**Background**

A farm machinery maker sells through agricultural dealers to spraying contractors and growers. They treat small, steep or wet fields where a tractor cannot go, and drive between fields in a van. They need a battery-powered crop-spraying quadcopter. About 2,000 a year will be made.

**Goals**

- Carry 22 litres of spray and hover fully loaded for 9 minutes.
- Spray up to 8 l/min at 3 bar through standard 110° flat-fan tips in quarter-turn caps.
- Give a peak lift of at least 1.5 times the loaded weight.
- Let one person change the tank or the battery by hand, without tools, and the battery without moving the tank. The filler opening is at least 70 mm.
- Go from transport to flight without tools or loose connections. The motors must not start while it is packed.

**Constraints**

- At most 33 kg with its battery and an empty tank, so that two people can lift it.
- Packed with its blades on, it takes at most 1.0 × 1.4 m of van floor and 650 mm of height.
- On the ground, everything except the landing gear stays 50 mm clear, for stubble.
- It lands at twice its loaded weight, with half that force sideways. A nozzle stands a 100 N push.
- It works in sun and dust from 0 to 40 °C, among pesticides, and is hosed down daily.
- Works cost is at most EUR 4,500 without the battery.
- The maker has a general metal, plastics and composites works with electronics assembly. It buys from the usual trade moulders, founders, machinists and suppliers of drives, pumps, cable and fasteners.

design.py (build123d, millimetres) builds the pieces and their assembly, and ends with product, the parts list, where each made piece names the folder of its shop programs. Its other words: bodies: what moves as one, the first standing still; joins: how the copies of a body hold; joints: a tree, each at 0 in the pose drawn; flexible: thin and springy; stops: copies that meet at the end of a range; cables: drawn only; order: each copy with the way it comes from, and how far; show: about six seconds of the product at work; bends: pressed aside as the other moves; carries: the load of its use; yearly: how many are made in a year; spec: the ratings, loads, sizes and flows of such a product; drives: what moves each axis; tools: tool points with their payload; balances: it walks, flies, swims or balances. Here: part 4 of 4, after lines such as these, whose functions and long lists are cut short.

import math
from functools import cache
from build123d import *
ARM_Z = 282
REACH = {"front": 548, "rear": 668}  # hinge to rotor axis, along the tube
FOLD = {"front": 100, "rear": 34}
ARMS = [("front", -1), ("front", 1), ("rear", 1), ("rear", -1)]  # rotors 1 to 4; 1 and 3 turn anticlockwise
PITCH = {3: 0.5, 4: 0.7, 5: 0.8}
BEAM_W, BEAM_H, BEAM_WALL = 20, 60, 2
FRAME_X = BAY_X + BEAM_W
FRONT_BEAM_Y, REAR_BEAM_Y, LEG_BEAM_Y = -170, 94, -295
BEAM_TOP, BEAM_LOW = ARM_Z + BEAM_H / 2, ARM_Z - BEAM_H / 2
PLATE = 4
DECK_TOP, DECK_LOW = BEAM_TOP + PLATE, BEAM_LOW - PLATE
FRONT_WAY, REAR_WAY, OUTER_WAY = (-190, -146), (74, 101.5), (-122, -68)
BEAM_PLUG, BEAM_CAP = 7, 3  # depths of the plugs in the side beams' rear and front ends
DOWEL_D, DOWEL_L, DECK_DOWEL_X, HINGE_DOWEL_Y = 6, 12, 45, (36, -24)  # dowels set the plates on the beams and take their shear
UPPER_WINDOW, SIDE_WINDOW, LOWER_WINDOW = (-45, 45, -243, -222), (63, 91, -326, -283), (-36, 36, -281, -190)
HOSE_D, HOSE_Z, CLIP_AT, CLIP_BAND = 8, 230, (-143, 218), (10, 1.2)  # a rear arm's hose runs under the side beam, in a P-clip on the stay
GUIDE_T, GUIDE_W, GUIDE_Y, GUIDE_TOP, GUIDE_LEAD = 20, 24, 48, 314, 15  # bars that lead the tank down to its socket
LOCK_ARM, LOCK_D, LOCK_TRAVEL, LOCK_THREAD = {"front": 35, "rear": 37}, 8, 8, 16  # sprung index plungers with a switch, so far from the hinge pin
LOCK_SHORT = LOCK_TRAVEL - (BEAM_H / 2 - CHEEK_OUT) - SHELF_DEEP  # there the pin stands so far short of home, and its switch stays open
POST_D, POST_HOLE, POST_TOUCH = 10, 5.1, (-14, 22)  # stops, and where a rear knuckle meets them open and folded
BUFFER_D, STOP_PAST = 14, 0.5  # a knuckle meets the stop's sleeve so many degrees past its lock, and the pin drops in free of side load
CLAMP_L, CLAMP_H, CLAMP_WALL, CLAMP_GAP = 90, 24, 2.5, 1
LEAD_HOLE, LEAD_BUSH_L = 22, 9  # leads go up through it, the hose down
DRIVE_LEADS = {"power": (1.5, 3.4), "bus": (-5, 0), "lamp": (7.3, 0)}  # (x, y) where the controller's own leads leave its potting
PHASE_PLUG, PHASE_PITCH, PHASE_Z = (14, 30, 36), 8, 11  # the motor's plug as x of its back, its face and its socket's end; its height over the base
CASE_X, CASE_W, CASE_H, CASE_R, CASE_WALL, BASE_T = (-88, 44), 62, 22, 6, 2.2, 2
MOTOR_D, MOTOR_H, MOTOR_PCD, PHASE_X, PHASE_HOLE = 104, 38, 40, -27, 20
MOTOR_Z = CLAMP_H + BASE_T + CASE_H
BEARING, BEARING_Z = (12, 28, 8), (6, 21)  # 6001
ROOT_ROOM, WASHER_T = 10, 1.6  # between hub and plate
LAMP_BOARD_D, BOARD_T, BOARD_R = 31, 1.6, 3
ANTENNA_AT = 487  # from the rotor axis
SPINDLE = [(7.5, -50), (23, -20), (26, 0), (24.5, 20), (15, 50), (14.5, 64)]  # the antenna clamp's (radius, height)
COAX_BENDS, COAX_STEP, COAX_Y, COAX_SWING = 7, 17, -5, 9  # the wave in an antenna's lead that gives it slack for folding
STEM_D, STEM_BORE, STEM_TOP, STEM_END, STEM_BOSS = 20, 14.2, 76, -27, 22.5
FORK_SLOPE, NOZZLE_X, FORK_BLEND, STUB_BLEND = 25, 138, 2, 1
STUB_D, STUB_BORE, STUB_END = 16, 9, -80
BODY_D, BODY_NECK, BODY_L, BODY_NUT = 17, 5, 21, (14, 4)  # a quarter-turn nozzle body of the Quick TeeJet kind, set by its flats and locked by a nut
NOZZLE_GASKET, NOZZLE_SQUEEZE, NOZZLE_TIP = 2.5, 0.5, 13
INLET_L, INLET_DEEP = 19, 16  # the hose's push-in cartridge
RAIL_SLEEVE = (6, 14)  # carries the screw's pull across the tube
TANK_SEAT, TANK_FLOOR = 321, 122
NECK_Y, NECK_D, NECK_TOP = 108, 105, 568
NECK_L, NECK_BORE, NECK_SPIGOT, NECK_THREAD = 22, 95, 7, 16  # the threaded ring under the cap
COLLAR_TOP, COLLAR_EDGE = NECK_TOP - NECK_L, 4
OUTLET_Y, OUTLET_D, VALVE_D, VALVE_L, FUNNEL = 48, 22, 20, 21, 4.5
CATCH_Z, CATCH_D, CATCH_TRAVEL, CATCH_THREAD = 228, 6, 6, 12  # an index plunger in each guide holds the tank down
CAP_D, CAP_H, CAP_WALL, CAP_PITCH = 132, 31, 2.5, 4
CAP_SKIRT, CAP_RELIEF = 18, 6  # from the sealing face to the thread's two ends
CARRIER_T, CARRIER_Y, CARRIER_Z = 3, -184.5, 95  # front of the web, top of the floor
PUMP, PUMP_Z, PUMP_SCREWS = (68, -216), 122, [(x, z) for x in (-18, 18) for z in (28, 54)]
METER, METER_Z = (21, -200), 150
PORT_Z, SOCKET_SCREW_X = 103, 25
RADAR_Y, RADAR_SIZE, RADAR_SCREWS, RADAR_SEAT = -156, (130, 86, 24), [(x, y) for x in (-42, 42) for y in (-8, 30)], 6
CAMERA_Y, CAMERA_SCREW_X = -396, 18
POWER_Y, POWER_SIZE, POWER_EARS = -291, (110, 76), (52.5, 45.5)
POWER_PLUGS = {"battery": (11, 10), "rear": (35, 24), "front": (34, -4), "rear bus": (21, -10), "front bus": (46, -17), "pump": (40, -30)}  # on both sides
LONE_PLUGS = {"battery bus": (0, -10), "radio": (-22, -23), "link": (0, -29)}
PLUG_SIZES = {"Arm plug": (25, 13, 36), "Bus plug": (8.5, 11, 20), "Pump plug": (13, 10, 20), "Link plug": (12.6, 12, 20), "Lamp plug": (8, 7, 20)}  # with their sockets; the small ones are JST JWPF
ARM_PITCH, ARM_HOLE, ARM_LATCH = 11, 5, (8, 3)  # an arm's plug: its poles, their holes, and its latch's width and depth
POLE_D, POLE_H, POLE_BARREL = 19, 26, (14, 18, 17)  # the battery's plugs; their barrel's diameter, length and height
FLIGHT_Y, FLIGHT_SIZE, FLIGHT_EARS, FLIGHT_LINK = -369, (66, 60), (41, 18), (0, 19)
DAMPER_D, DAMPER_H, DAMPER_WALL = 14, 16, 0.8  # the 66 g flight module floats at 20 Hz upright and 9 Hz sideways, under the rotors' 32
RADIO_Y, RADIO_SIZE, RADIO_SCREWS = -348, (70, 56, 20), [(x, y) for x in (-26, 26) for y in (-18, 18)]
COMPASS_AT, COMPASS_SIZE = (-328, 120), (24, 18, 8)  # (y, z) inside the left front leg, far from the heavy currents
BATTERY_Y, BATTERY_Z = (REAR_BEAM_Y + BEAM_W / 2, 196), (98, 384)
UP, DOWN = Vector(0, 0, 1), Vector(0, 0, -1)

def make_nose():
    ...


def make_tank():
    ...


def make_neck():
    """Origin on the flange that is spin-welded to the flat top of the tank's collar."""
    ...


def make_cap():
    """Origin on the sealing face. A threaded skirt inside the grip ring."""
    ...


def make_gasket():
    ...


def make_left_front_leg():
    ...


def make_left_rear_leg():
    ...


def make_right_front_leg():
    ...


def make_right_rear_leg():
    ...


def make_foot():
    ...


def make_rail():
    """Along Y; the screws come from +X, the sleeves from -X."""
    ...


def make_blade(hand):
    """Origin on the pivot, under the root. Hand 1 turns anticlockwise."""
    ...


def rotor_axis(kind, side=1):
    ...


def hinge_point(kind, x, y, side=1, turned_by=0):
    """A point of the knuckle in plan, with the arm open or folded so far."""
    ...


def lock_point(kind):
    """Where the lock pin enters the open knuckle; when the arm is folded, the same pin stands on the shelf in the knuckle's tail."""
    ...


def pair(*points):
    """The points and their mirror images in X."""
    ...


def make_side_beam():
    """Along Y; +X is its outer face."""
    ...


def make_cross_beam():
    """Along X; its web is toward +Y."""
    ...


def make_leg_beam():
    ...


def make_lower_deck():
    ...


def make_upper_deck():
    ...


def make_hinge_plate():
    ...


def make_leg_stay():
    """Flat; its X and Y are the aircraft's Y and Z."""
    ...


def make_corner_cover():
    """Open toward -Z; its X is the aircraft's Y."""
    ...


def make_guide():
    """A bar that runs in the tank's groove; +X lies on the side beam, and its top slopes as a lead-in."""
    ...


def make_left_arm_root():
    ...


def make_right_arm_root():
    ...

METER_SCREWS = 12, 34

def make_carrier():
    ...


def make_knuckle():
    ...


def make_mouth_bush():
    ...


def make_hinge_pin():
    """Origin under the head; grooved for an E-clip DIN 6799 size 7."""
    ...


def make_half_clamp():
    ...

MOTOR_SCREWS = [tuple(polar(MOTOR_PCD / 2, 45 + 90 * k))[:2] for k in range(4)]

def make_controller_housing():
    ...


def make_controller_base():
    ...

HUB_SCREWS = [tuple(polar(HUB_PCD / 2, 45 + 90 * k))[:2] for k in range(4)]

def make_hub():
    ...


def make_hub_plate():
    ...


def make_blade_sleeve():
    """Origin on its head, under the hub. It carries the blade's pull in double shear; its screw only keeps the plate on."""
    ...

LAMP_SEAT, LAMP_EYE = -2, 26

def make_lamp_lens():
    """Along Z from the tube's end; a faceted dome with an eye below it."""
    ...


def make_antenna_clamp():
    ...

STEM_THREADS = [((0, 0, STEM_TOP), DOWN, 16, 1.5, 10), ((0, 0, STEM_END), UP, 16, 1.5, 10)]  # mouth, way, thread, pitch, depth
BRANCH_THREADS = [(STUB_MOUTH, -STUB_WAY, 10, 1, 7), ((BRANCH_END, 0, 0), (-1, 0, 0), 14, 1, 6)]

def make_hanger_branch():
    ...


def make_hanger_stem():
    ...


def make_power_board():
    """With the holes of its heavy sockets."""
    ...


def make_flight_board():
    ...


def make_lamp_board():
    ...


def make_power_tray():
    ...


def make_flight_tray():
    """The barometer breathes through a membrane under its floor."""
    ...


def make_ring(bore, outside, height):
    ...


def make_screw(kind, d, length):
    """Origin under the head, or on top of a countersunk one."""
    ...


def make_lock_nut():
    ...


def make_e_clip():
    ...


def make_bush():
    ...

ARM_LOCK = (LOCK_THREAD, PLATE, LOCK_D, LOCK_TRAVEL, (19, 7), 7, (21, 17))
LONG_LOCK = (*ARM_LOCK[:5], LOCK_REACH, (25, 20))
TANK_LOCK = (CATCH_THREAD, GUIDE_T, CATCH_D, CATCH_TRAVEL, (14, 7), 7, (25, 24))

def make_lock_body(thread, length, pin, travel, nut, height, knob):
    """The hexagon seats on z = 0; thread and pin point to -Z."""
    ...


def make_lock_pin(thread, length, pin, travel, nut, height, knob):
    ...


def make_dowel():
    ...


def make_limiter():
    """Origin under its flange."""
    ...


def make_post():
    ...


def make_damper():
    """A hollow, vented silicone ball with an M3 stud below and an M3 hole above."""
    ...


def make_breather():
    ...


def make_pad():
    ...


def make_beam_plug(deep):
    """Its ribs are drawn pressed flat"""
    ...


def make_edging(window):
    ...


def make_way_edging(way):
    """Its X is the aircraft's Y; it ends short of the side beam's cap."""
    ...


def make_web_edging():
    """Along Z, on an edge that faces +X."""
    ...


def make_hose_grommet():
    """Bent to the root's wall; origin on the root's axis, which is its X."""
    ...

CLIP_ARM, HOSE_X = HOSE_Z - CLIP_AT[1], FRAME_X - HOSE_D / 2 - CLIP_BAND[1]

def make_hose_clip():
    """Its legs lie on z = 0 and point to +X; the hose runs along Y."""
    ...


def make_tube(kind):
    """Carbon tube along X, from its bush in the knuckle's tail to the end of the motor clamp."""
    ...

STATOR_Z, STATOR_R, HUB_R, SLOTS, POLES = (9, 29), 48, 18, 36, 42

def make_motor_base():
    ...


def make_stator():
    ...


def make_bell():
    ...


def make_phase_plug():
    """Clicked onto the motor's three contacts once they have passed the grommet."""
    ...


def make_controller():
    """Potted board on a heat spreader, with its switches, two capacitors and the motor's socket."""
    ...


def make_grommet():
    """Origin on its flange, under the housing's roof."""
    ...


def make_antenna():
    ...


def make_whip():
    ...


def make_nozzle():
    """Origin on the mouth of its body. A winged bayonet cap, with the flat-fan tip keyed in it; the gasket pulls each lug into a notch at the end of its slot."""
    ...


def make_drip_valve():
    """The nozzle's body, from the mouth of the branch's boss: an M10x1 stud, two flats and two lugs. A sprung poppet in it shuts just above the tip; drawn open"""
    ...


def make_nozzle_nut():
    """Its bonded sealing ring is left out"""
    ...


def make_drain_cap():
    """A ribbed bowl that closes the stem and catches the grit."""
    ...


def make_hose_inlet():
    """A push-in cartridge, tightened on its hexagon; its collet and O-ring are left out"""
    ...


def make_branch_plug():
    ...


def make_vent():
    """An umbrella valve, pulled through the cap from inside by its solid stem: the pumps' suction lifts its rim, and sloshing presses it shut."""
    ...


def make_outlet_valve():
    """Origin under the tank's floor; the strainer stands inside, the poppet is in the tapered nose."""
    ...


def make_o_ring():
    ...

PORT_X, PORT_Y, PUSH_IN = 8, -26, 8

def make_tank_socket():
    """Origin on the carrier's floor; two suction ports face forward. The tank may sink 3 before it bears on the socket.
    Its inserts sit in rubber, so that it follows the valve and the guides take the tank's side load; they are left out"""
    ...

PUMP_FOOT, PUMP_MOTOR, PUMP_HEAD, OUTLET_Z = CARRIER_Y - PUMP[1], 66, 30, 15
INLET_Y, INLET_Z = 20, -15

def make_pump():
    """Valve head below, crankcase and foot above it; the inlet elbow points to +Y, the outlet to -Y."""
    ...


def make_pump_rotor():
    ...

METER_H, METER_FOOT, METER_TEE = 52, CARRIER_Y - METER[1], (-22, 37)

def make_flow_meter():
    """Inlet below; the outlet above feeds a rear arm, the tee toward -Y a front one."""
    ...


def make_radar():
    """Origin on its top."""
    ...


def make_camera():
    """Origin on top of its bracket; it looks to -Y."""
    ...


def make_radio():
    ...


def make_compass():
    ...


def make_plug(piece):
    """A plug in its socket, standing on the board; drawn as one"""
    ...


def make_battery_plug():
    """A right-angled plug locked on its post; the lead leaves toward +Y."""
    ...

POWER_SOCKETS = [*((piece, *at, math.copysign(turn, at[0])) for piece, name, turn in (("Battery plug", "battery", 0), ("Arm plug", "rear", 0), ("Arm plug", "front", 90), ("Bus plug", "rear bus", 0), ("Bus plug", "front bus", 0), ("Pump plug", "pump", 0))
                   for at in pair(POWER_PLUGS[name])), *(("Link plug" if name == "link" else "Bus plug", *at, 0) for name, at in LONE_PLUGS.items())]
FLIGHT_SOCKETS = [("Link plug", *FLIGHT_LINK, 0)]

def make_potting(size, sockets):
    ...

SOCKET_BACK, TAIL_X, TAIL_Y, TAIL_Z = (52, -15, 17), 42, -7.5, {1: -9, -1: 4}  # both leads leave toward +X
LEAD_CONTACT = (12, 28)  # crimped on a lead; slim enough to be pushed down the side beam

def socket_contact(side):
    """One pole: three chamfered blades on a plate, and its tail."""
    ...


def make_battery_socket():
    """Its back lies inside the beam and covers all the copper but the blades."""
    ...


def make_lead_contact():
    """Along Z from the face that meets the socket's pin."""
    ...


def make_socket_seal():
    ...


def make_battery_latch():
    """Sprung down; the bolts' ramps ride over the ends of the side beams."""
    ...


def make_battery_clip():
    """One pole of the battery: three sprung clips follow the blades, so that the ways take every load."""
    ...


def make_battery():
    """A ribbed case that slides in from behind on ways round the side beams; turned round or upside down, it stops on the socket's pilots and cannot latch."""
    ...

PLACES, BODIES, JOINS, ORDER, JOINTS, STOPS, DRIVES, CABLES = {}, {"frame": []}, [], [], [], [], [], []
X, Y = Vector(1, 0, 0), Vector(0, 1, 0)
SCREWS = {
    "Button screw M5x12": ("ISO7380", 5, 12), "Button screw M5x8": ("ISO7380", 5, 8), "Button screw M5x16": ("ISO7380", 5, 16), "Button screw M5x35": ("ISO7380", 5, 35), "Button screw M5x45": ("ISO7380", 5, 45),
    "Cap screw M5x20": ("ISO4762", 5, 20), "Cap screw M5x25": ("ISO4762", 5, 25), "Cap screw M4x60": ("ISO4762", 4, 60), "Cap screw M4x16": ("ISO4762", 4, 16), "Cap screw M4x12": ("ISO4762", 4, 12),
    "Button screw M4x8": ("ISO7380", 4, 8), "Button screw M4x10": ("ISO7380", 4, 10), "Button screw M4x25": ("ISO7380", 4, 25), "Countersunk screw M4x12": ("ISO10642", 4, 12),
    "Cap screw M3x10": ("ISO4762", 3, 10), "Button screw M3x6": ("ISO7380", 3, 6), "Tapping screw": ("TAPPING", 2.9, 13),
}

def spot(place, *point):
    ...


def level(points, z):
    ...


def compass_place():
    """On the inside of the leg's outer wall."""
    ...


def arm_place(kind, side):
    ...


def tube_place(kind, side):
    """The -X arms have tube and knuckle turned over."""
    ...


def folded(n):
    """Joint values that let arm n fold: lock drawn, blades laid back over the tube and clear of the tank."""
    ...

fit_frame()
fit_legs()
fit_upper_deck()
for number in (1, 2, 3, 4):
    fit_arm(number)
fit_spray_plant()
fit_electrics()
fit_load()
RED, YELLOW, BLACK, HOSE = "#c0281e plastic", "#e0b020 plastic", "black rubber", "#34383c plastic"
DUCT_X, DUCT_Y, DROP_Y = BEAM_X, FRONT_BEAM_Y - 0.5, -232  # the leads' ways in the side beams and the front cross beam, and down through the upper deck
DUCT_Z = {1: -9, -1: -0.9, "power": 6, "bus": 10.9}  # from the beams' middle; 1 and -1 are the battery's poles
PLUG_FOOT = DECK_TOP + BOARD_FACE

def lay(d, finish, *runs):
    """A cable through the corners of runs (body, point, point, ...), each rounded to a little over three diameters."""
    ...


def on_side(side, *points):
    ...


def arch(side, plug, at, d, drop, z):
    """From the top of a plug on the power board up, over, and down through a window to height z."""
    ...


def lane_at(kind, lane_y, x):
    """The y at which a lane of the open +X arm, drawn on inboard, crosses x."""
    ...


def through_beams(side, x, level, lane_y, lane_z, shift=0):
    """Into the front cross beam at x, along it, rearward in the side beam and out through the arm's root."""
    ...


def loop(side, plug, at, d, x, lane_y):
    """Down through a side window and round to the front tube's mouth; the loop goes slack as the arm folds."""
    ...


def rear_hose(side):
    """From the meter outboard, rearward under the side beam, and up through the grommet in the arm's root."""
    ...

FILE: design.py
def wire_arm(n):
    kind, side = ARMS[n - 1]
    body, arm, tube, rear = f"arm {n}", arm_place(kind, side), tube_place(kind, side), kind == "rear"
    lane = lambda x, y, z: spot(tube, x, y, z * side)
    slack = lambda y: [lane(x, y, 13 * (-1) ** k) for k, x in enumerate(range(-440, -139, 50), 1)]  # a wave in the tube gives up 30 as the arm folds
    mouth, top = -REACH[kind] - 24, CLAMP_H + BASE_T
    for outer in (1, -1):  # the two power leads
        (x, y), lane_y, wave_y, (end_x, end_y) = POWER_PLUGS[kind], -6 - 3 * outer, -5.6 - 2.8 * outer, DRIVE_LEADS["power"]
        if rear:
            x, z = x + outer * ARM_PITCH / 2, DUCT_Z["power"]
            frame = [*arch(side, "Arm plug", (x, y), 5.5, (x, DROP_Y), ARM_Z + z), *through_beams(side, x, "power", lane_y, z, 2.8 * outer)]
            run = [lane(mouth, lane_y, z), lane(-655, lane_y - 1, 2), lane(-490, lane_y - 1, 2)]
        else:
            frame = loop(side, "Arm plug", (x, y + outer * ARM_PITCH / 2), 5.5, 29 + 3 * outer, lane_y)
            run = [lane(mouth, lane_y, 1), lane(-490, lane_y, 1)]
        lay(5.5, RED if outer == side else BLACK, ("frame", *frame),
            (body, *run, *slack(wave_y), lane(-90, wave_y, 3), lane(-40, -end_y * outer, 4), lane(end_x, -end_y * outer, 4), lane(end_x, -end_y * outer, top)))
    at = POWER_PLUGS[f"{kind} bus"]
    if rear:  # the bus lead
        frame = [*arch(side, "Bus plug", at, 4, (at[0], DROP_Y), ARM_Z + DUCT_Z["bus"]), *through_beams(side, at[0], "bus", 4.5, 11, -2.2)]
        run = [lane(mouth, 4.5, 11), lane(-440, 6, 11), lane(-390, 10.4, 11), *slack(10.4)[2:]]
    else:
        frame = loop(side, "Bus plug", at, 4, 20.5, 2.5)
        run = [lane(mouth, 2.5, 1), lane(-530, 2.5, 1), lane(-490, 10.4, 1), *slack(10.4)]
    x = DRIVE_LEADS["bus"][0]
    lay(4, BLACK, ("frame", *frame), (body, *run, lane(-90, 9, 9.5), lane(-50, 0, 9.5), lane(x, 0, 9.5), lane(x, 0, top)))
    if rear:  # the hose
        frame = rear_hose(side)
        run = [lane(mouth, 0, -6), lane(-600, 6, -5), lane(-480, 6, -5)]
    else:  # it rises ahead of the hinge, where folding changes its length least
        tee, riser, z = METER_Z + METER_TEE[1], (26, -275), -9.5
        frame = on_side(side, (METER[0], METER[1] + METER_TEE[0] + PUSH_IN, tee), (METER[0], -235, tee), (*riser, tee), (*riser, ARM_Z + z), (riser[0], lane_at(kind, 4, riser[0]), ARM_Z + z))
        run = [lane(mouth, 4, z), lane(-490, 4, z)]
    lay(HOSE_D, HOSE, ("frame", *frame), (body, *run, *slack(4.2), lane(-90, 4.2, -4), lane(-40, 0, -3.5), lane(0, 0, -3.5), lane(0, 0, -CLAMP_H - INLET_DEEP)))
    x, plug = DRIVE_LEADS["lamp"][0], CLAMP_L / 2 + LAMP_SEAT - BOARD_T - PLUG_SIZES["Lamp plug"][2]  # a hairpin lets the lamp's plug be drawn out of the tube's end
    lay(2.5, BLACK, (body, *(lane(*p) for p in ((x, 0, top), (x, 0, 14), (x, 12, 8), (-22, 12, 8), (-22, 12, -8), (4, 12, -8), (13, 0, 0), (plug, 0, 0)))))
    for k, finish in enumerate((RED, BLACK, YELLOW), -1):
        x, y, z = PHASE_X - 1.5, 5.6 * k, top + PHASE_Z
        lay(5.5, finish, (body, *(spot(arm, *p) for p in ((x, y, MOTOR_Z + STATOR_Z[0]), (x, y, z), (-6, y, z), (PHASE_PLUG[0] - 5, PHASE_PITCH * k, z), (PHASE_PLUG[0], PHASE_PITCH * k, z)))))
    for x, shift, lane_y, z, turn, end in ((20, 1.2, 1, 11, 7, SPINDLE[-1][1] - 8), (24, 3.4, -2.5, 8, 3, SPINDLE[0][1] + 7)) if rear else ():  # the antennas' leads
        low, high = BEAM_LOW + 6, DUCT_Z["bus"]
        wave = [lane(mouth + 30 + COAX_STEP * k, COAX_Y + COAX_SWING * (-1) ** k, z) for k in range(1, COAX_BENDS + 1)]
        frame = on_side(side, (x, RADIO_Y + RADIO_SIZE[1] / 2, low), (x, -310, low), (x + 20, -285, low), (x + 20, -225, low), (x + 32, -198, low), (x + 32, -194, ARM_Z + high))
        lay(2, BLACK, ("frame", *frame, *through_beams(side, x + 32, "bus", lane_y, high, shift)),
            (body, lane(mouth, lane_y, high), lane(mouth + 30, lane_y, z), *wave, lane(-ANTENNA_AT - 35, -3, z), lane(-ANTENNA_AT - 15, 0, turn), lane(-ANTENNA_AT, 0, turn), lane(-ANTENNA_AT, 0, end)))
    (x, y), z, duct = hinge_point(kind, *lock_point(kind)), DECK_LOW - ARM_LOCK[4][1] / 2, HOSE_X - 7  # the lock's switch
    if rear:
        route, port = [(x - ARM_LOCK[4][0] / 2, y, z), (x - 22, y, z), (duct, y - 20, HOSE_Z + 8), (duct, PUMP[1] + 6, HOSE_Z + 8)], PUMP[1] + 6
    else:
        route, port = [(x, y + LOCK_THREAD / 2, HOSE_Z), (x, PUMP[1] - 6, HOSE_Z)], PUMP[1] - 6
    lay(3, BLACK, ("frame", *on_side(side, *route, (route[-1][0], port, PUMP_Z + 43), (PUMP[0] + 23.2, port, PUMP_Z + 43))))


def from_socket(side, x, z, level):
    """Out of the battery's socket and forward through a side beam into the front cross beam."""
    y, duct = BATTERY_Y[0] + TAIL_Y, ARM_Z + DUCT_Z[level]
    return on_side(side, (x, y, ARM_Z + z), (DUCT_X, y, duct), (DUCT_X, DUCT_Y, duct))


def wire_frame(side):
    """The battery's lead of this pole, and the plumbing and wiring of this side's pump."""
    (x, y), z, high = POWER_PLUGS["battery"], ARM_Z + DUCT_Z[side], PLUG_FOOT + POLE_BARREL[2]
    lay(8, RED if side > 0 else BLACK,
        ("frame", *from_socket(1, TAIL_X + LEAD_CONTACT[1], TAIL_Z[side], side), *on_side(side, (x, DUCT_Y, z), (x, DROP_Y, z), (x, DROP_Y, high), (x, POWER_Y + y + POLE_BARREL[1], high))))
    z, x, low = PUMP_Z + OUTLET_Z, PUMP[0], PUMP_Z + INLET_Z
    lay(12, HOSE, ("frame", *on_side(side, (PORT_X, OUTLET_Y + PORT_Y + PUSH_IN, PORT_Z), (PORT_X, -50, PORT_Z), (x, -140, low), (x, PUMP[1] + INLET_Y - PUSH_IN, low))))
    lay(HOSE_D, HOSE, ("frame", *on_side(side, (x, PUMP[1] - 36 + PUSH_IN, z), (x, -278, z), (METER[0], -278, METER_Z - 32), (*METER, METER_Z - 32), (*METER, METER_Z - 6 + PUSH_IN))))
    at, way = POWER_PLUGS["pump"], (15, -271)
    lay(5, BLACK, ("frame", *arch(side, "Pump plug", at, 5, (at[0] + 31.1, POWER_Y + at[1]), BEAM_LOW + 12), *on_side(side, (*way, BEAM_LOW + 12), (*way, PUMP_Z + 52), (*PUMP_PORT, PUMP_Z + 52))))
    lay(3, BLACK, ("frame", *on_side(side, (*PUMP_PORT, PUMP_Z + 43), (METER[0], -240, PUMP_Z + 43), (METER[0], METER[1] - 11, PUMP_Z + 43))))


PUMP_PORT, SENSOR_Z, RADAR_PORT = (PUMP[0] - 17, PUMP[1] - 17), PUMP_Z + 36, RADAR_Y - RADAR_SIZE[1] / 2 + 6
for number in (1, 2, 3, 4):
    wire_arm(number)
for hand in (1, -1):
    wire_frame(hand)
lay(3, BLACK, ("frame", *arch(1, "Bus plug", LONE_PLUGS["battery bus"], 3, (0, DROP_Y), ARM_Z + DUCT_Z[1]), (0, DUCT_Y, ARM_Z + DUCT_Z[1]), *from_socket(-1, SOCKET_BACK[0], DUCT_Z[1], 1)[::-1]))
lay(3, BLACK, ("frame", (*PUMP_PORT, SENSOR_Z), (4, -250, SENSOR_Z), (4, -250, CARRIER_Z + 14), (4, RADAR_PORT, CARRIER_Z + 14), (4, RADAR_PORT, CARRIER_Z - CARRIER_T)))
lay(3, BLACK, ("frame", *on_side(-1, (*PUMP_PORT, SENSOR_Z), (4, -250, SENSOR_Z), (4, -250, 122), (0, -166, 122), (0, -110, CARRIER_Z + 19), (0, OUTLET_Y + PORT_Y, CARRIER_Z + 14))))
lay(3, BLACK, ("frame", (PUMP[0], PUMP[1] - 24, PUMP_Z + 43), (PUMP[0], LEG_BEAM_Y, 181), (FRAME_X - 2, LEG_BEAM_Y, 181), (158, COMPASS_AT[0], 128), *(spot(compass_place(), 0, 0, COMPASS_SIZE[2] + h) for h in (20, 0))))
lay(4, BLACK, ("frame", *arch(1, "Bus plug", LONE_PLUGS["radio"], 4, (-71, POWER_Y + LONE_PLUGS["radio"][1]), ARM_Z + 8), (-28, -330, ARM_Z + 8), (-28, -330, BEAM_LOW + RADIO_SIZE[2])))
lay(4, BLACK, ("frame", (0, RADIO_Y + RADIO_SIZE[1] / 2, BEAM_LOW + 10), (0, -268, BEAM_LOW + 10), (0, -268, 178), (0, CAMERA_Y + 50, 178), (0, CAMERA_Y + 21, DECK_LOW - 62)))
LINK_Y, LINK_TOP = (POWER_Y + LONE_PLUGS["link"][1], FLIGHT_Y + FLIGHT_LINK[1]), PLUG_FOOT + PLUG_SIZES["Link plug"][2]  # a limp bow of fine silicone wires, which leaves the dampers free
lay(3, BLACK, ("frame", (0, LINK_Y[0], LINK_TOP), *((0, y, LINK_TOP + DAMPER_H + 18) for y in LINK_Y), (0, LINK_Y[1], LINK_TOP + DAMPER_H)))


def copies(piece, shape):
    return [place * shape for place in PLACES[piece]]


def screws(piece):
    return copies(piece, make_screw(*SCREWS[piece]))


def made(folder, material, finish, **more):
    return {"folder": folder, "material": material, "finish": finish, **more}


def bought(name, finish=None, material=None, grams=None, threads=None):
    return {key: value for key, value in dict(bought=name, finish=finish, material=material, grams=grams, threads=threads).items() if value}


def thread(male, d, at, way, length, pitch=None):
    return {"male": male, "d": d, "pitch": pitch or PITCH[d], "from": Vector(at), "to": Vector(at) + Vector(way) * length}


def tapped(d, mouths, way, depth):
    return [thread(False, d, at, way, depth) for at in mouths]


if __name__ == "__main__":
    assembly = Compound(children=[
        *copies("Nose", make_nose()),  # Nose
        *copies("Tank", make_tank()),  # Tank
        *copies("Filler neck", make_neck()),  # Filler neck
        *copies("Filler cap", make_cap()),  # Filler cap
        *copies("Cap gasket", make_gasket()),  # Cap gasket
        *copies("Side beam", make_side_beam()),  # Side beam
        *copies("Cross beam", make_cross_beam()),  # Cross beam
        *copies("Leg beam", make_leg_beam()),  # Leg beam
        *copies("Lower deck", make_lower_deck()),  # Lower deck
        *copies("Upper deck", make_upper_deck()),  # Upper deck
        *copies("Hinge plate", make_hinge_plate()),  # Hinge plate
        *copies("Leg stay", make_leg_stay()),  # Leg stay
        *copies("Corner cover", make_corner_cover()),  # Corner cover
        *copies("Guide", make_guide()),  # Guide
        *copies("Left arm root", make_left_arm_root()),  # Left arm root
        *copies("Right arm root", make_right_arm_root()),  # Right arm root
        *copies("Carrier", make_carrier()),  # Carrier
        *copies("Left front leg", make_left_front_leg()),  # Left front leg
        *copies("Left rear leg", make_left_rear_leg()),  # Left rear leg
        *copies("Right front leg", make_right_front_leg()),  # Right front leg
        *copies("Right rear leg", make_right_rear_leg()),  # Right rear leg
        *copies("Foot", make_foot()),  # Foot
        *copies("Rail", make_rail()),  # Rail
        *copies("Knuckle", make_knuckle()),  # Knuckle
        *copies("Mouth bush", make_mouth_bush()),  # Mouth bush
        *copies("Hinge pin", make_hinge_pin()),  # Hinge pin
        *copies("Half clamp", make_half_clamp()),  # Half clamp
        *copies("Controller housing", make_controller_housing()),  # Controller housing
        *copies("Controller base", make_controller_base()),  # Controller base
        *copies("Hub", make_hub()),  # Hub
        *copies("Hub plate", make_hub_plate()),  # Hub plate
        *copies("Lamp lens", make_lamp_lens()),  # Lamp lens
        *copies("Antenna clamp", make_antenna_clamp()),  # Antenna clamp
        *copies("Hanger stem", make_hanger_stem()),  # Hanger stem
        *copies("Hanger branch", make_hanger_branch()),  # Hanger branch
        *copies("Power tray", make_power_tray()),  # Power tray
        *copies("Flight tray", make_flight_tray()),  # Flight tray
        *copies("Power board", make_power_board()),  # Power board
        *copies("Flight board", make_flight_board()),  # Flight board
        *copies("Red lamp board", make_lamp_board()),  # Red lamp board
        *copies("Green lamp board", make_lamp_board()),  # Green lamp board
        *copies("Front arm tube", make_tube("front")),  # Front arm tube
        *copies("Rear arm tube", make_tube("rear")),  # Rear arm tube
        *copies("Motor base", make_motor_base()),  # Motor base
        *copies("Motor stator", make_stator()),  # Motor stator
        *copies("Motor bell", make_bell()),  # Motor bell
        *copies("Bearing outer ring", make_ring(17.5, *BEARING[1:])),  # Bearing outer ring
        *copies("Bearing inner ring", make_ring(BEARING[0], 17.1, BEARING[2])),  # Bearing inner ring
        *copies("Shaft washer", make_ring(5.3, 15, 1.2)),  # Shaft washer
        *copies("Motor controller", make_controller()),  # Motor controller
        *copies("Phase plug", make_phase_plug()),  # Phase plug
        *copies("Phase grommet", make_grommet()),  # Phase grommet
        *copies("Lead bush", make_ring(LEAD_HOLE - 2, LEAD_HOLE - 0.1, LEAD_BUSH_L)),  # Lead bush
        *copies("Anticlockwise blade", make_blade(1)),  # Anticlockwise blade
        *copies("Clockwise blade", make_blade(-1)),  # Clockwise blade
        *copies("Blade sleeve", make_blade_sleeve()),  # Blade sleeve
        *copies("Blade washer", make_ring(8.4, 16, WASHER_T)),  # Blade washer
        *copies("Wave washer", make_ring(8.4, 16, 0.5)),  # Wave washer
        *copies("Hinge bush", make_bush()),  # Hinge bush
        *copies("E-clip", make_e_clip()),  # E-clip
        *copies("Lock body", make_lock_body(*ARM_LOCK)),  # Lock body
        *copies("Lock pin", make_lock_pin(*ARM_LOCK)),  # Lock pin
        *copies("Long lock body", make_lock_body(*LONG_LOCK)),  # Long lock body
        *copies("Long lock pin", make_lock_pin(*LONG_LOCK)),  # Long lock pin
        *copies("Post", make_post()),  # Post
        *copies("Stop buffer", make_ring(POST_D, BUFFER_D, BEAM_H - 0.5)),  # Stop buffer
        *copies("Dowel", make_dowel()),  # Dowel
        *copies("Compression sleeve", make_limiter()),  # Compression sleeve
        *copies("Tank lock body", make_lock_body(*TANK_LOCK)),  # Tank lock body
        *copies("Tank lock pin", make_lock_pin(*TANK_LOCK)),  # Tank lock pin
        *copies("Power potting", make_potting(POWER_SIZE, POWER_SOCKETS)),  # Power potting
        *copies("Flight potting", make_potting(FLIGHT_SIZE, FLIGHT_SOCKETS)),  # Flight potting
        *copies("Breather", make_breather()),  # Breather
        *copies("Battery plug", make_battery_plug()),  # Battery plug
        *copies("Arm plug", make_plug("Arm plug")),  # Arm plug
        *copies("Bus plug", make_plug("Bus plug")),  # Bus plug
        *copies("Pump plug", make_plug("Pump plug")),  # Pump plug
        *copies("Link plug", make_plug("Link plug")),  # Link plug
        *copies("Lamp plug", make_plug("Lamp plug")),  # Lamp plug
        *copies("Damper", make_damper()),  # Damper
        *copies("Tank pad", make_pad()),  # Tank pad
        *copies("Beam plug", make_beam_plug(BEAM_PLUG)),  # Beam plug
        *copies("Beam cap", make_beam_plug(BEAM_CAP)),  # Beam cap
        *copies("Edging", make_edging(LOWER_WINDOW)),  # Edging
        *copies("Middle edging", make_edging(UPPER_WINDOW)),  # Middle edging
        *copies("Side edging", make_edging(SIDE_WINDOW)),  # Side edging
        *copies("Front way edging", make_way_edging(FRONT_WAY)),  # Front way edging
        *copies("Rear way edging", make_way_edging(REAR_WAY)),  # Rear way edging
        *copies("Outer way edging", make_way_edging(OUTER_WAY)),  # Outer way edging
        *copies("Web edging", make_web_edging()),  # Web edging
        *copies("Hose grommet", make_hose_grommet()),  # Hose grommet
        *copies("Hose clip", make_hose_clip()),  # Hose clip
        *copies("Rail sleeve", make_ring(4.3, *RAIL_SLEEVE)),  # Rail sleeve
        *copies("Nose washer", make_ring(4.3, 9, 0.8)),  # Nose washer
        *copies("Pivot washer", make_ring(5.3, 15, 1.2)),  # Pivot washer
        *copies("Positioning antenna", make_antenna()),  # Positioning antenna
        *copies("Whip antenna", make_whip()),  # Whip antenna
        *copies("Nozzle", make_nozzle()),  # Nozzle
        *copies("Nozzle gasket", make_ring(7, BODY_D, NOZZLE_GASKET)),  # Nozzle gasket
        *copies("Nozzle nut", make_nozzle_nut()),  # Nozzle nut
        *copies("Anti-drip valve", make_drip_valve()),  # Anti-drip valve
        *copies("Drain cap", make_drain_cap()),  # Drain cap
        *copies("Hose inlet", make_hose_inlet()),  # Hose inlet
        *copies("Branch plug", make_branch_plug()),  # Branch plug
        *copies("Cap vent", make_vent()),  # Cap vent
        *copies("Outlet valve", make_outlet_valve()),  # Outlet valve
        *copies("O-ring", make_o_ring()),  # O-ring
        *copies("Tank socket", make_tank_socket()),  # Tank socket
        *copies("Pump", make_pump()),  # Pump
        *copies("Pump rotor", make_pump_rotor()),  # Pump rotor
        *copies("Flow meter", make_flow_meter()),  # Flow meter
        *copies("Radar", make_radar()),  # Radar
        *copies("Camera", make_camera()),  # Camera
        *copies("Radio", make_radio()),  # Radio
        *copies("Compass", make_compass()),  # Compass
        *copies("Battery socket", make_battery_socket()),  # Battery socket
        *copies("Plus contact", socket_contact(1)),  # Plus contact
        *copies("Minus contact", socket_contact(-1)),  # Minus contact
        *copies("Lead contact", make_lead_contact()),  # Lead contact
        *copies("Socket seal", make_socket_seal()),  # Socket seal
        *copies("Battery", make_battery()),  # Battery
        *copies("Battery clip", make_battery_clip()),  # Battery clip
        *copies("Battery latch", make_battery_latch()),  # Battery latch
        *copies("Lock nut M4", make_lock_nut()),  # Lock nut M4
        *screws("Button screw M5x12"),  # Button screw M5x12
        *screws("Button screw M5x8"),  # Button screw M5x8
        *screws("Button screw M5x16"),  # Button screw M5x16
        *screws("Button screw M5x35"),  # Button screw M5x35
        *screws("Button screw M5x45"),  # Button screw M5x45
        *screws("Cap screw M5x20"),  # Cap screw M5x20
        *screws("Cap screw M5x25"),  # Cap screw M5x25
        *screws("Cap screw M4x60"),  # Cap screw M4x60
        *screws("Cap screw M4x16"),  # Cap screw M4x16
        *screws("Cap screw M4x12"),  # Cap screw M4x12
        *screws("Button screw M4x8"),  # Button screw M4x8
        *screws("Button screw M4x10"),  # Button screw M4x10
        *screws("Button screw M4x25"),  # Button screw M4x25
        *screws("Countersunk screw M4x12"),  # Countersunk screw M4x12
        *screws("Cap screw M3x10"),  # Cap screw M3x10

        *screws("Button screw M3x6"),  # Button screw M3x6
        *screws("Tapping screw"),  # Tapping screw
    ])

ROTORS, PUMPS = [f"rotor {n}" for n in (1, 2, 3, 4)], ["pump 1", "pump 2"]
RUN, THRUST = 2520, 213
PACK = "lithium-ion battery pack 51.8 V 25 Ah, with sprung latch, protection board on CAN, thermistor, fuse and switch"
NOZZLE = "flat-fan spray nozzle 110-025, 1 L/min at 3 bar, keyed in a quarter-turn cap, with gasket"
NOZZLE_BODY = "quarter-turn nozzle body with anti-drip check valve 0.7 bar, adjustable stud M10x1 and sealing lock nut"
CONTROLLER = "potted brushless motor controller 52 V 120 A, with flying leads, 12 V lamp output and a keyed, sealed motor plug"
LOCK = "index plunger M16x1.5 for plate, pin 8, travel 8, with rest position and sealed position switch that closes in the last 1 mm"
SOCKET = "anti-spark blade socket 60 V 360 A, with pilots, data pins, face seal and two sealed push-lock lead contacts"
HANGER_TOP = rotor_axis("front") + DOWN * CLAMP_H
product = {
    "name": "Crop-spraying quadcopter, 22 litres",
    "yearly": 2000,
    "pieces": {
        "Nose": made("nose", "ASA", "#1f93ee plastic"),
        "Tank": made("tank", "HDPE", "#ececee plastic"),
        "Filler neck": made("filler_neck", "HDPE", "#ececee plastic", threads=[thread(True, NECK_D, (0, 0, NECK_L), DOWN, NECK_THREAD + 2, CAP_PITCH)]),
        "Filler cap": made("filler_cap", "PP", "#f2f2f2 plastic", threads=[thread(False, NECK_D, (0, 0, -CAP_SKIRT), UP, CAP_SKIRT - CAP_RELIEF, CAP_PITCH)]),
        "Cap gasket": made("cap_gasket", "foam", "black rubber"),
        "Side beam": made("side_beam", "aluminium 6063-T6", "#242426 anodised"),
        "Cross beam": made("cross_beam", "aluminium 6063-T6", "#242426 anodised"),
        "Leg beam": made("leg_beam", "aluminium 6063-T6", "#242426 anodised"),
        "Lower deck": made("lower_deck", "aluminium 6061-T6", "#242426 anodised"),
        "Upper deck": made("upper_deck", "aluminium 5052-H32", "#242426 anodised"),
        "Hinge plate": made("hinge_plate", "aluminium 6061-T6", "#242426 anodised"),
        "Leg stay": made("leg_stay", "aluminium 6061-T6", "#242426 anodised"),
        "Corner cover": made("corner_cover", "PA6-GF30", "#303032 plastic"),
        "Guide": made("guide", "acetal (POM)", "#dcdcdc plastic"),
        "Left arm root": made("left_arm_root", "PA6-GF30", "#303032 plastic"),
        "Right arm root": made("right_arm_root", "PA6-GF30", "#303032 plastic"),
        "Carrier": made("carrier", "aluminium 5052-H32", "#242426 anodised"),
        "Left front leg": made("left_front_leg", "PA6-GF30", "#303032 plastic"),
        "Left rear leg": made("left_rear_leg", "PA6-GF30", "#303032 plastic"),
        "Right front leg": made("right_front_leg", "PA6-GF30", "#303032 plastic"),
        "Right rear leg": made("right_rear_leg", "PA6-GF30", "#303032 plastic"),
        "Foot": made("foot", "rubber EPDM", "black rubber"),
        "Rail": made("rail", "aluminium 6061-T6", "#242426 anodised"),
        "Knuckle": made("knuckle", "aluminium 6061-T6", "#242426 anodised"),
        "Mouth bush": made("mouth_bush", "PA6", "black plastic"),
        "Hinge pin": made("hinge_pin", "stainless steel 420", "stainless steel"),
        "Half clamp": made("half_clamp", "aluminium A380", "#262628 paint"),
        "Controller housing": made("controller_housing", "aluminium A380", "#262628 paint"),
        "Controller base": made("controller_base", "aluminium 5052-H32", "#242426 anodised"),
        "Hub": made("hub", "aluminium 6061-T6", "#242426 anodised"),
        "Hub plate": made("hub_plate", "aluminium 6061-T6", "#242426 anodised"),
        "Blade sleeve": made("blade_sleeve", "stainless steel 304", "stainless steel"),
        "Lamp lens": made("lamp_lens", "PC", "clear"),
        "Antenna clamp": made("antenna_clamp", "PA6-GF30", "#303032 plastic"),
        "Hanger stem": made("hanger_stem", "PA6-GF30", "#303032 plastic", threads=[thread(False, d, at, way, depth, pitch) for at, way, d, pitch, depth in STEM_THREADS]),
        "Hanger branch": made("hanger_branch", "PA6-GF30", "#303032 plastic", threads=[thread(False, d, at, way, depth, pitch) for at, way, d, pitch, depth in BRANCH_THREADS]),
        "Power tray": made("power_tray", "PC-ABS V0", "#55585c plastic"),
        "Flight tray": made("flight_tray", "PC-ABS V0", "#55585c plastic"),
        "Power board": made("power_board", "FR4", "black"),
        "Flight board": made("flight_board", "FR4", "green"),
        "Red lamp board": made("red_lamp_board", "FR4", "white"),
        "Green lamp board": made("green_lamp_board", "FR4", "white"),
        "Front arm tube": bought("carbon fibre tube 40 x 36, 621 long, ground to h9 and drilled", "#2c2c2e plastic", "carbon fibre", 230),
        "Rear arm tube": bought("carbon fibre tube 40 x 36, 741 long, ground to h9 and drilled", "#2c2c2e plastic", "carbon fibre", 275),
        "Motor base": bought("brushless outrunner motor 9620, 100 KV, 52 V 115 A peak: base", "#262628 paint", "aluminium", 100, tapped(4, level(MOTOR_SCREWS, 0), UP, 7)),
        "Motor stator": bought("brushless outrunner motor 9620, 100 KV, 52 V 115 A peak", "copper", "steel and copper", 690),
        "Motor bell": bought("brushless outrunner motor 9620, 100 KV, 52 V 115 A peak", "#262628 paint", "steel and aluminium", 335, tapped(4, level(HUB_SCREWS, MOTOR_H), DOWN, 7) + tapped(5, [(0, 0, BEARING_Z[0])], UP, 9)),
        "Bearing outer ring": bought("BEARING 6001"),
        "Bearing inner ring": bought("BEARING 6001"),
        "Shaft washer": bought("large washer M5, ISO 7093", "stainless steel", "stainless steel", 1.5),
        "Motor controller": bought(CONTROLLER, "#1d5a34 plastic", "board and aluminium", 135),
        "Phase plug": bought(CONTROLLER, "black plastic", "PA6 and copper", 12),
        "Phase grommet": bought("open grommet for a 20 mm hole", "black rubber", "rubber", 0.5),
        "Lead bush": bought("cable bush 22 x 20 x 9", "black plastic", "nylon", 0.5),
        "Anticlockwise blade": bought("folding blade for an 880 mm propeller, 213 N at 3300 rpm, anticlockwise", "#303032 plastic", "carbon-filled nylon", 135),
        "Clockwise blade": bought("folding blade for an 880 mm propeller, 213 N at 3300 rpm, clockwise", "#303032 plastic", "carbon-filled nylon", 135),
        "Blade washer": bought("NYLON M8", "black plastic"),
        "Wave washer": bought("DIN137 M8", "stainless steel"),
        "Hinge bush": bought("flanged composite bush 8 x 10 x 7.5, flange 15", "tin-plated steel", "mild steel strip with sintered bronze and PTFE lining", 2.33),
        "E-clip": bought("DIN6799 7", "stainless steel"),
        "Lock body": bought(f"short {LOCK}", "stainless steel", "stainless steel", 18, [thread(True, LOCK_THREAD, (0, 0, 0), DOWN, PLATE, 1.5)]),
        "Lock pin": bought(f"short {LOCK}", "black plastic", "hardened stainless pin with a pa6 knob", 17),
        "Long lock body": bought(f"long-reach {LOCK}", "stainless steel", "stainless steel", 70, [thread(True, LOCK_THREAD, (0, 0, 0), DOWN, PLATE, 1.5)]),
        "Long lock pin": bought(f"long-reach {LOCK}", "black plastic", "hardened stainless pin with a pa6 knob", 36),
        "Tank lock body": bought("index plunger M12x1.5, pin 6, travel 6, with rest position", "stainless steel", "stainless steel", 20, [thread(True, CATCH_THREAD, (0, 0, 0), DOWN, GUIDE_T, 1.5)]),
        "Tank lock pin": bought("index plunger M12x1.5, pin 6, travel 6, with rest position", "black plastic", "hardened stainless pin with a pa6 knob", 17),
        "Stop buffer": bought("polyurethane tube 14 x 10, 70 Shore A, cut to length", "black rubber", "polyurethane rubber", 5.4),
        "Dowel": bought(f"ISO2338 {DOWEL_D}x{DOWEL_L}", "stainless steel"),
        "Compression sleeve": bought("flanged compression limiter M5, 8 x 4, flange 12", "stainless steel", "stainless steel", 1.6),
        "Power potting": bought("two-part polyurethane potting compound", "black rubber", "polyurethane rubber", 31),
        "Flight potting": bought("two-part polyurethane potting compound", "black rubber", "polyurethane rubber", 20),
        "Breather": bought("self-adhesive membrane vent 10", "white plastic", "PET", 0.03),
        "Battery plug": bought("sealed single-pole locking plug with its board post, keyed, 200 A, 400 A for a minute", "#e07020 plastic", "PA6 and copper", 30),
        "Arm plug": bought("sealed latching plug IP67, 2 keyed poles with click-in crimp contacts, with its board socket, 100 V 60 A, 120 A peak", "black plastic", "PA6 and copper", 22),
        "Bus plug": bought("sealed plug JWPF, 4 poles, with its board socket", "white plastic", "PBT", 2),
        "Pump plug": bought("sealed plug JWPF, 6 poles, 100 V 3 A, with its board socket", "white plastic", "PBT", 2.8),
        "Link plug": bought("sealed plug JWPF, 8 poles, with its board socket", "white plastic", "PBT", 3.4),
        "Lamp plug": bought("sealed plug JWPF, 2 poles, with its board socket", "white plastic", "PBT", 1.2),
        "Post": bought("round standoff 10 x 60, faced to 0.05, M5 both ends", "#242426 anodised", "aluminium", 11, tapped(5, [(0, 0, 0)], UP, 12) + tapped(5, [(0, 0, BEAM_H)], DOWN, 12)),
        "Damper": bought("hollow damping ball 14 x 16, silicone 30 Shore A, 0.25 N/mm, M3 stud and hole", "#c0281e plastic", "silicone rubber and brass", 1.4, [thread(True, 3, (0, 0, 0), DOWN, 4)] + tapped(3, [(0, 0, DAMPER_H)], DOWN, 5)),
        "Tank pad": bought("self-adhesive rubber bumper 16 x 9", "black rubber", "rubber", 1.8),
        "Beam plug": bought("ribbed tube plug 20 x 40", "black plastic", "LDPE", 4),
        "Beam cap": bought("shallow ribbed tube plug 20 x 40", "black plastic", "LDPE", 3),
        **{name: bought("edge grommet strip for 4 mm sheet, cut to length", "black rubber", "rubber EPDM", grams) for name, grams in (("Edging", 5), ("Middle edging", 3.4), ("Side edging", 2.1))},
        **{name: bought("adhesive-lined edge grommet strip for 2 mm sheet, cut to length", "black rubber", "rubber EPDM", grams)
           for name, grams in (("Front way edging", 0.7), ("Rear way edging", 0.8), ("Outer way edging", 1.1), ("Web edging", 0.2))},
        "Hose grommet": bought("open grommet for an 18 mm hole", "black rubber", "rubber", 0.6),
        "Hose clip": {**bought("nylon P-clip 8 mm, 10 wide, M4, black", "black plastic", "pa6", 0.75), "flexible": True},
        "Rail sleeve": bought("spacer sleeve 6 x 4.3 x 14", "stainless steel", "stainless steel", 1.5),
        "Pivot washer": bought("large washer M5, ISO 7093", "stainless steel", "stainless steel", 1.5),
        "Nose washer": bought("NYLON M4", "black plastic"),
        "Positioning antenna": bought("helical satellite positioning antenna, SMA", "#303032 plastic", "ASA", 25),
        "Whip antenna": bought("whip antenna 2.4 GHz, SMA", "#303032 plastic", "TPU", 10),
        "Nozzle": bought(NOZZLE, "#4a9fe8 plastic", "acetal", 9),
        "Nozzle gasket": bought(NOZZLE, "black rubber", "rubber FKM", 0.9),
        "Anti-drip valve": bought(NOZZLE_BODY, "#303032 plastic", "acetal", 5.5, [thread(True, 10, (0, 0, -BODY_NECK), UP, BODY_NECK + 5.5, 1)]),
        "Nozzle nut": bought(NOZZLE_BODY, "#303032 plastic", "acetal", 0.5, [thread(False, 10, (0, 0, 0), DOWN, BODY_NUT[1], 1)]),
        "Drain cap": bought("sediment bowl M16x1.5 with sealing ring", "#303032 plastic", "PP", 13, [thread(True, 16, (0, 0, 0), UP, 8, 1.5)]),
        "Hose inlet": bought("push-in cartridge M16x1.5 with sealing ring, 8 mm tube", "black plastic", "acetal", 4, [thread(True, 16, (0, 0, 0), DOWN, 8, 1.5)]),
        "Branch plug": bought("sealing screw plug M14x1", "#c8c8c8 plastic", "PP", 0.8, [thread(True, 14, (0, 0, 0), DOWN, 4, 1)]),
        "Cap vent": bought("umbrella valve 28, opens at 5 mbar", "#e6e6e6 plastic", "silicone", 0.7),
        "Outlet valve": bought("self-closing tank outlet valve with strainer, spin-weld flange", "white plastic", "HDPE", 12),
        "O-ring": bought("O-ring 17 x 1.8, FKM 70", "black rubber", "rubber FKM", 0.3),
        "Tank socket": bought("floating tank coupling socket with funnel, two 12 mm push-in ports, brass inserts and level sensor 12 V", "black plastic", "PP", 35, tapped(4, pair((SOCKET_SCREW_X, 0, 0)), UP, 7)),
        "Pump": bought("brushless motor 52 V 70 W with driver and diaphragm pump head, 5 L/min, 3.5 bar, push-in ports", "#303032 plastic", "nylon and aluminium", 310, tapped(4, [(x, PUMP_FOOT, z) for x, z in PUMP_SCREWS], -Y, 8)),
        "Pump rotor": bought("brushless motor 52 V 70 W with driver and diaphragm pump head, 5 L/min, 3.5 bar, push-in ports", "#242426 anodised", "steel and aluminium", 80),
        "Flow meter": bought("turbine flow meter 0.3 to 6 L/min, 12 V, with outlet tee, 8 mm push-in ports", "#303032 plastic", "acetal", 35, tapped(4, [(0, METER_FOOT, z) for z in METER_SCREWS], -Y, 8)),
        "Radar": bought("terrain radar 24 GHz, 12 V 2 W", "#202022 plastic", "PC", 180),
        "Camera": bought("forward camera on its bracket, 12 V 2 W", "#303032 plastic", "PC", 110, tapped(4, pair((CAMERA_SCREW_X, 0, 0)), DOWN, 8)),
        "Radio": bought("positioning receiver with data and video radio, 12 V 3 W", "#242426 anodised", "aluminium", 130, tapped(4, level(RADIO_SCREWS, 0), UP, 8)),
        "Compass": bought("potted compass module on CAN, 12 V 0.2 W", "#303032 plastic", "PC", 5),
        **{name: bought(SOCKET, *rest) for name, *rest in (("Lead contact", "#e07020 plastic", "PA6 and copper", 12),
            ("Battery socket", "black plastic", "PA6", 85), ("Plus contact", "copper", "copper", 38), ("Minus contact", "copper", "copper", 46), ("Socket seal", "black rubber", "foam", 2))},
        "Battery": bought(PACK, "#aeb2b8 paint", "cells in an aluminium case", 8430),
        "Battery clip": {**bought(PACK, "copper", "beryllium copper", 5.5), "flexible": True},
        "Battery latch": bought(PACK, "#303032 plastic", "PA6-GF30 with steel bolts", 60),
        "Lock nut M4": bought("ISO10511 M4", "stainless steel"),
        **{name: bought(f"{kind} {'M' * (kind != 'TAPPING')}{d}x{length}", "stainless steel") for name, (kind, d, length) in SCREWS.items()},
    },
    "bodies": BODIES,
    "joins": JOINS,
    "joints": JOINTS,
    "stops": STOPS,
    "bends": [["Battery clip-1", "Plus contact-1"], ["Battery clip-2", "Minus contact-1"]],
    "drives": DRIVES,
    "tools": [{"on": "Tank-1", "at": (0, -20, TANK_SEAT + 20), "payload_kg": 22}],
    "balances": True,
    "cables": CABLES,
    "order": ORDER,
    "show": [
        {"light": True, "seconds": 0.3},
        {"move": {name: 360 for name in ROTORS}, "seconds": 0.8},
        {"move": {name: RUN for name in ROTORS + PUMPS}, "seconds": 3, "steady": True},
        {"move": {name: value + RUN * (name in ROTORS) for n in (1, 2, 3, 4) for name, value in folded(n).items()}, "seconds": 0.8},
        {"move": {"fold 3": FOLD["rear"], "fold 4": FOLD["rear"]}, "seconds": 0.6},
        {"move": {"fold 1": FOLD["front"], "fold 2": FOLD["front"]}, "seconds": 1},
        {"move": {f"lock {n}": LOCK_SHORT for n in (1, 2, 3, 4)}, "seconds": 0.2},
    ],
    "carries": [{"on": ["Tank-1"], "newtons": 216}],
    "spec": {
        "grams": 27500,
        "size": [None, None, 580], "volts": 51.8, "watts": 7700, "run_hours": 0.15,
        "loads": [{"on": f"Hub-{n}", "newtons": THRUST, "way": UP} for n in (2, 3)],
        "flows": [{"of": "water", "bar": 0.05, "in": (0, NECK_Y, COLLAR_TOP), "out": (PORT_X, OUTLET_Y + PORT_Y + 1, PORT_Z), "bore": 3},
                  {"of": "water", "bar": 3.5, "in": HANGER_TOP + DOWN * 3, "out": HANGER_TOP + (NOZZLE_X, 0, STUB_END - STEM_TOP - BODY_L - 9.5), "bore": 1}],
    },
}
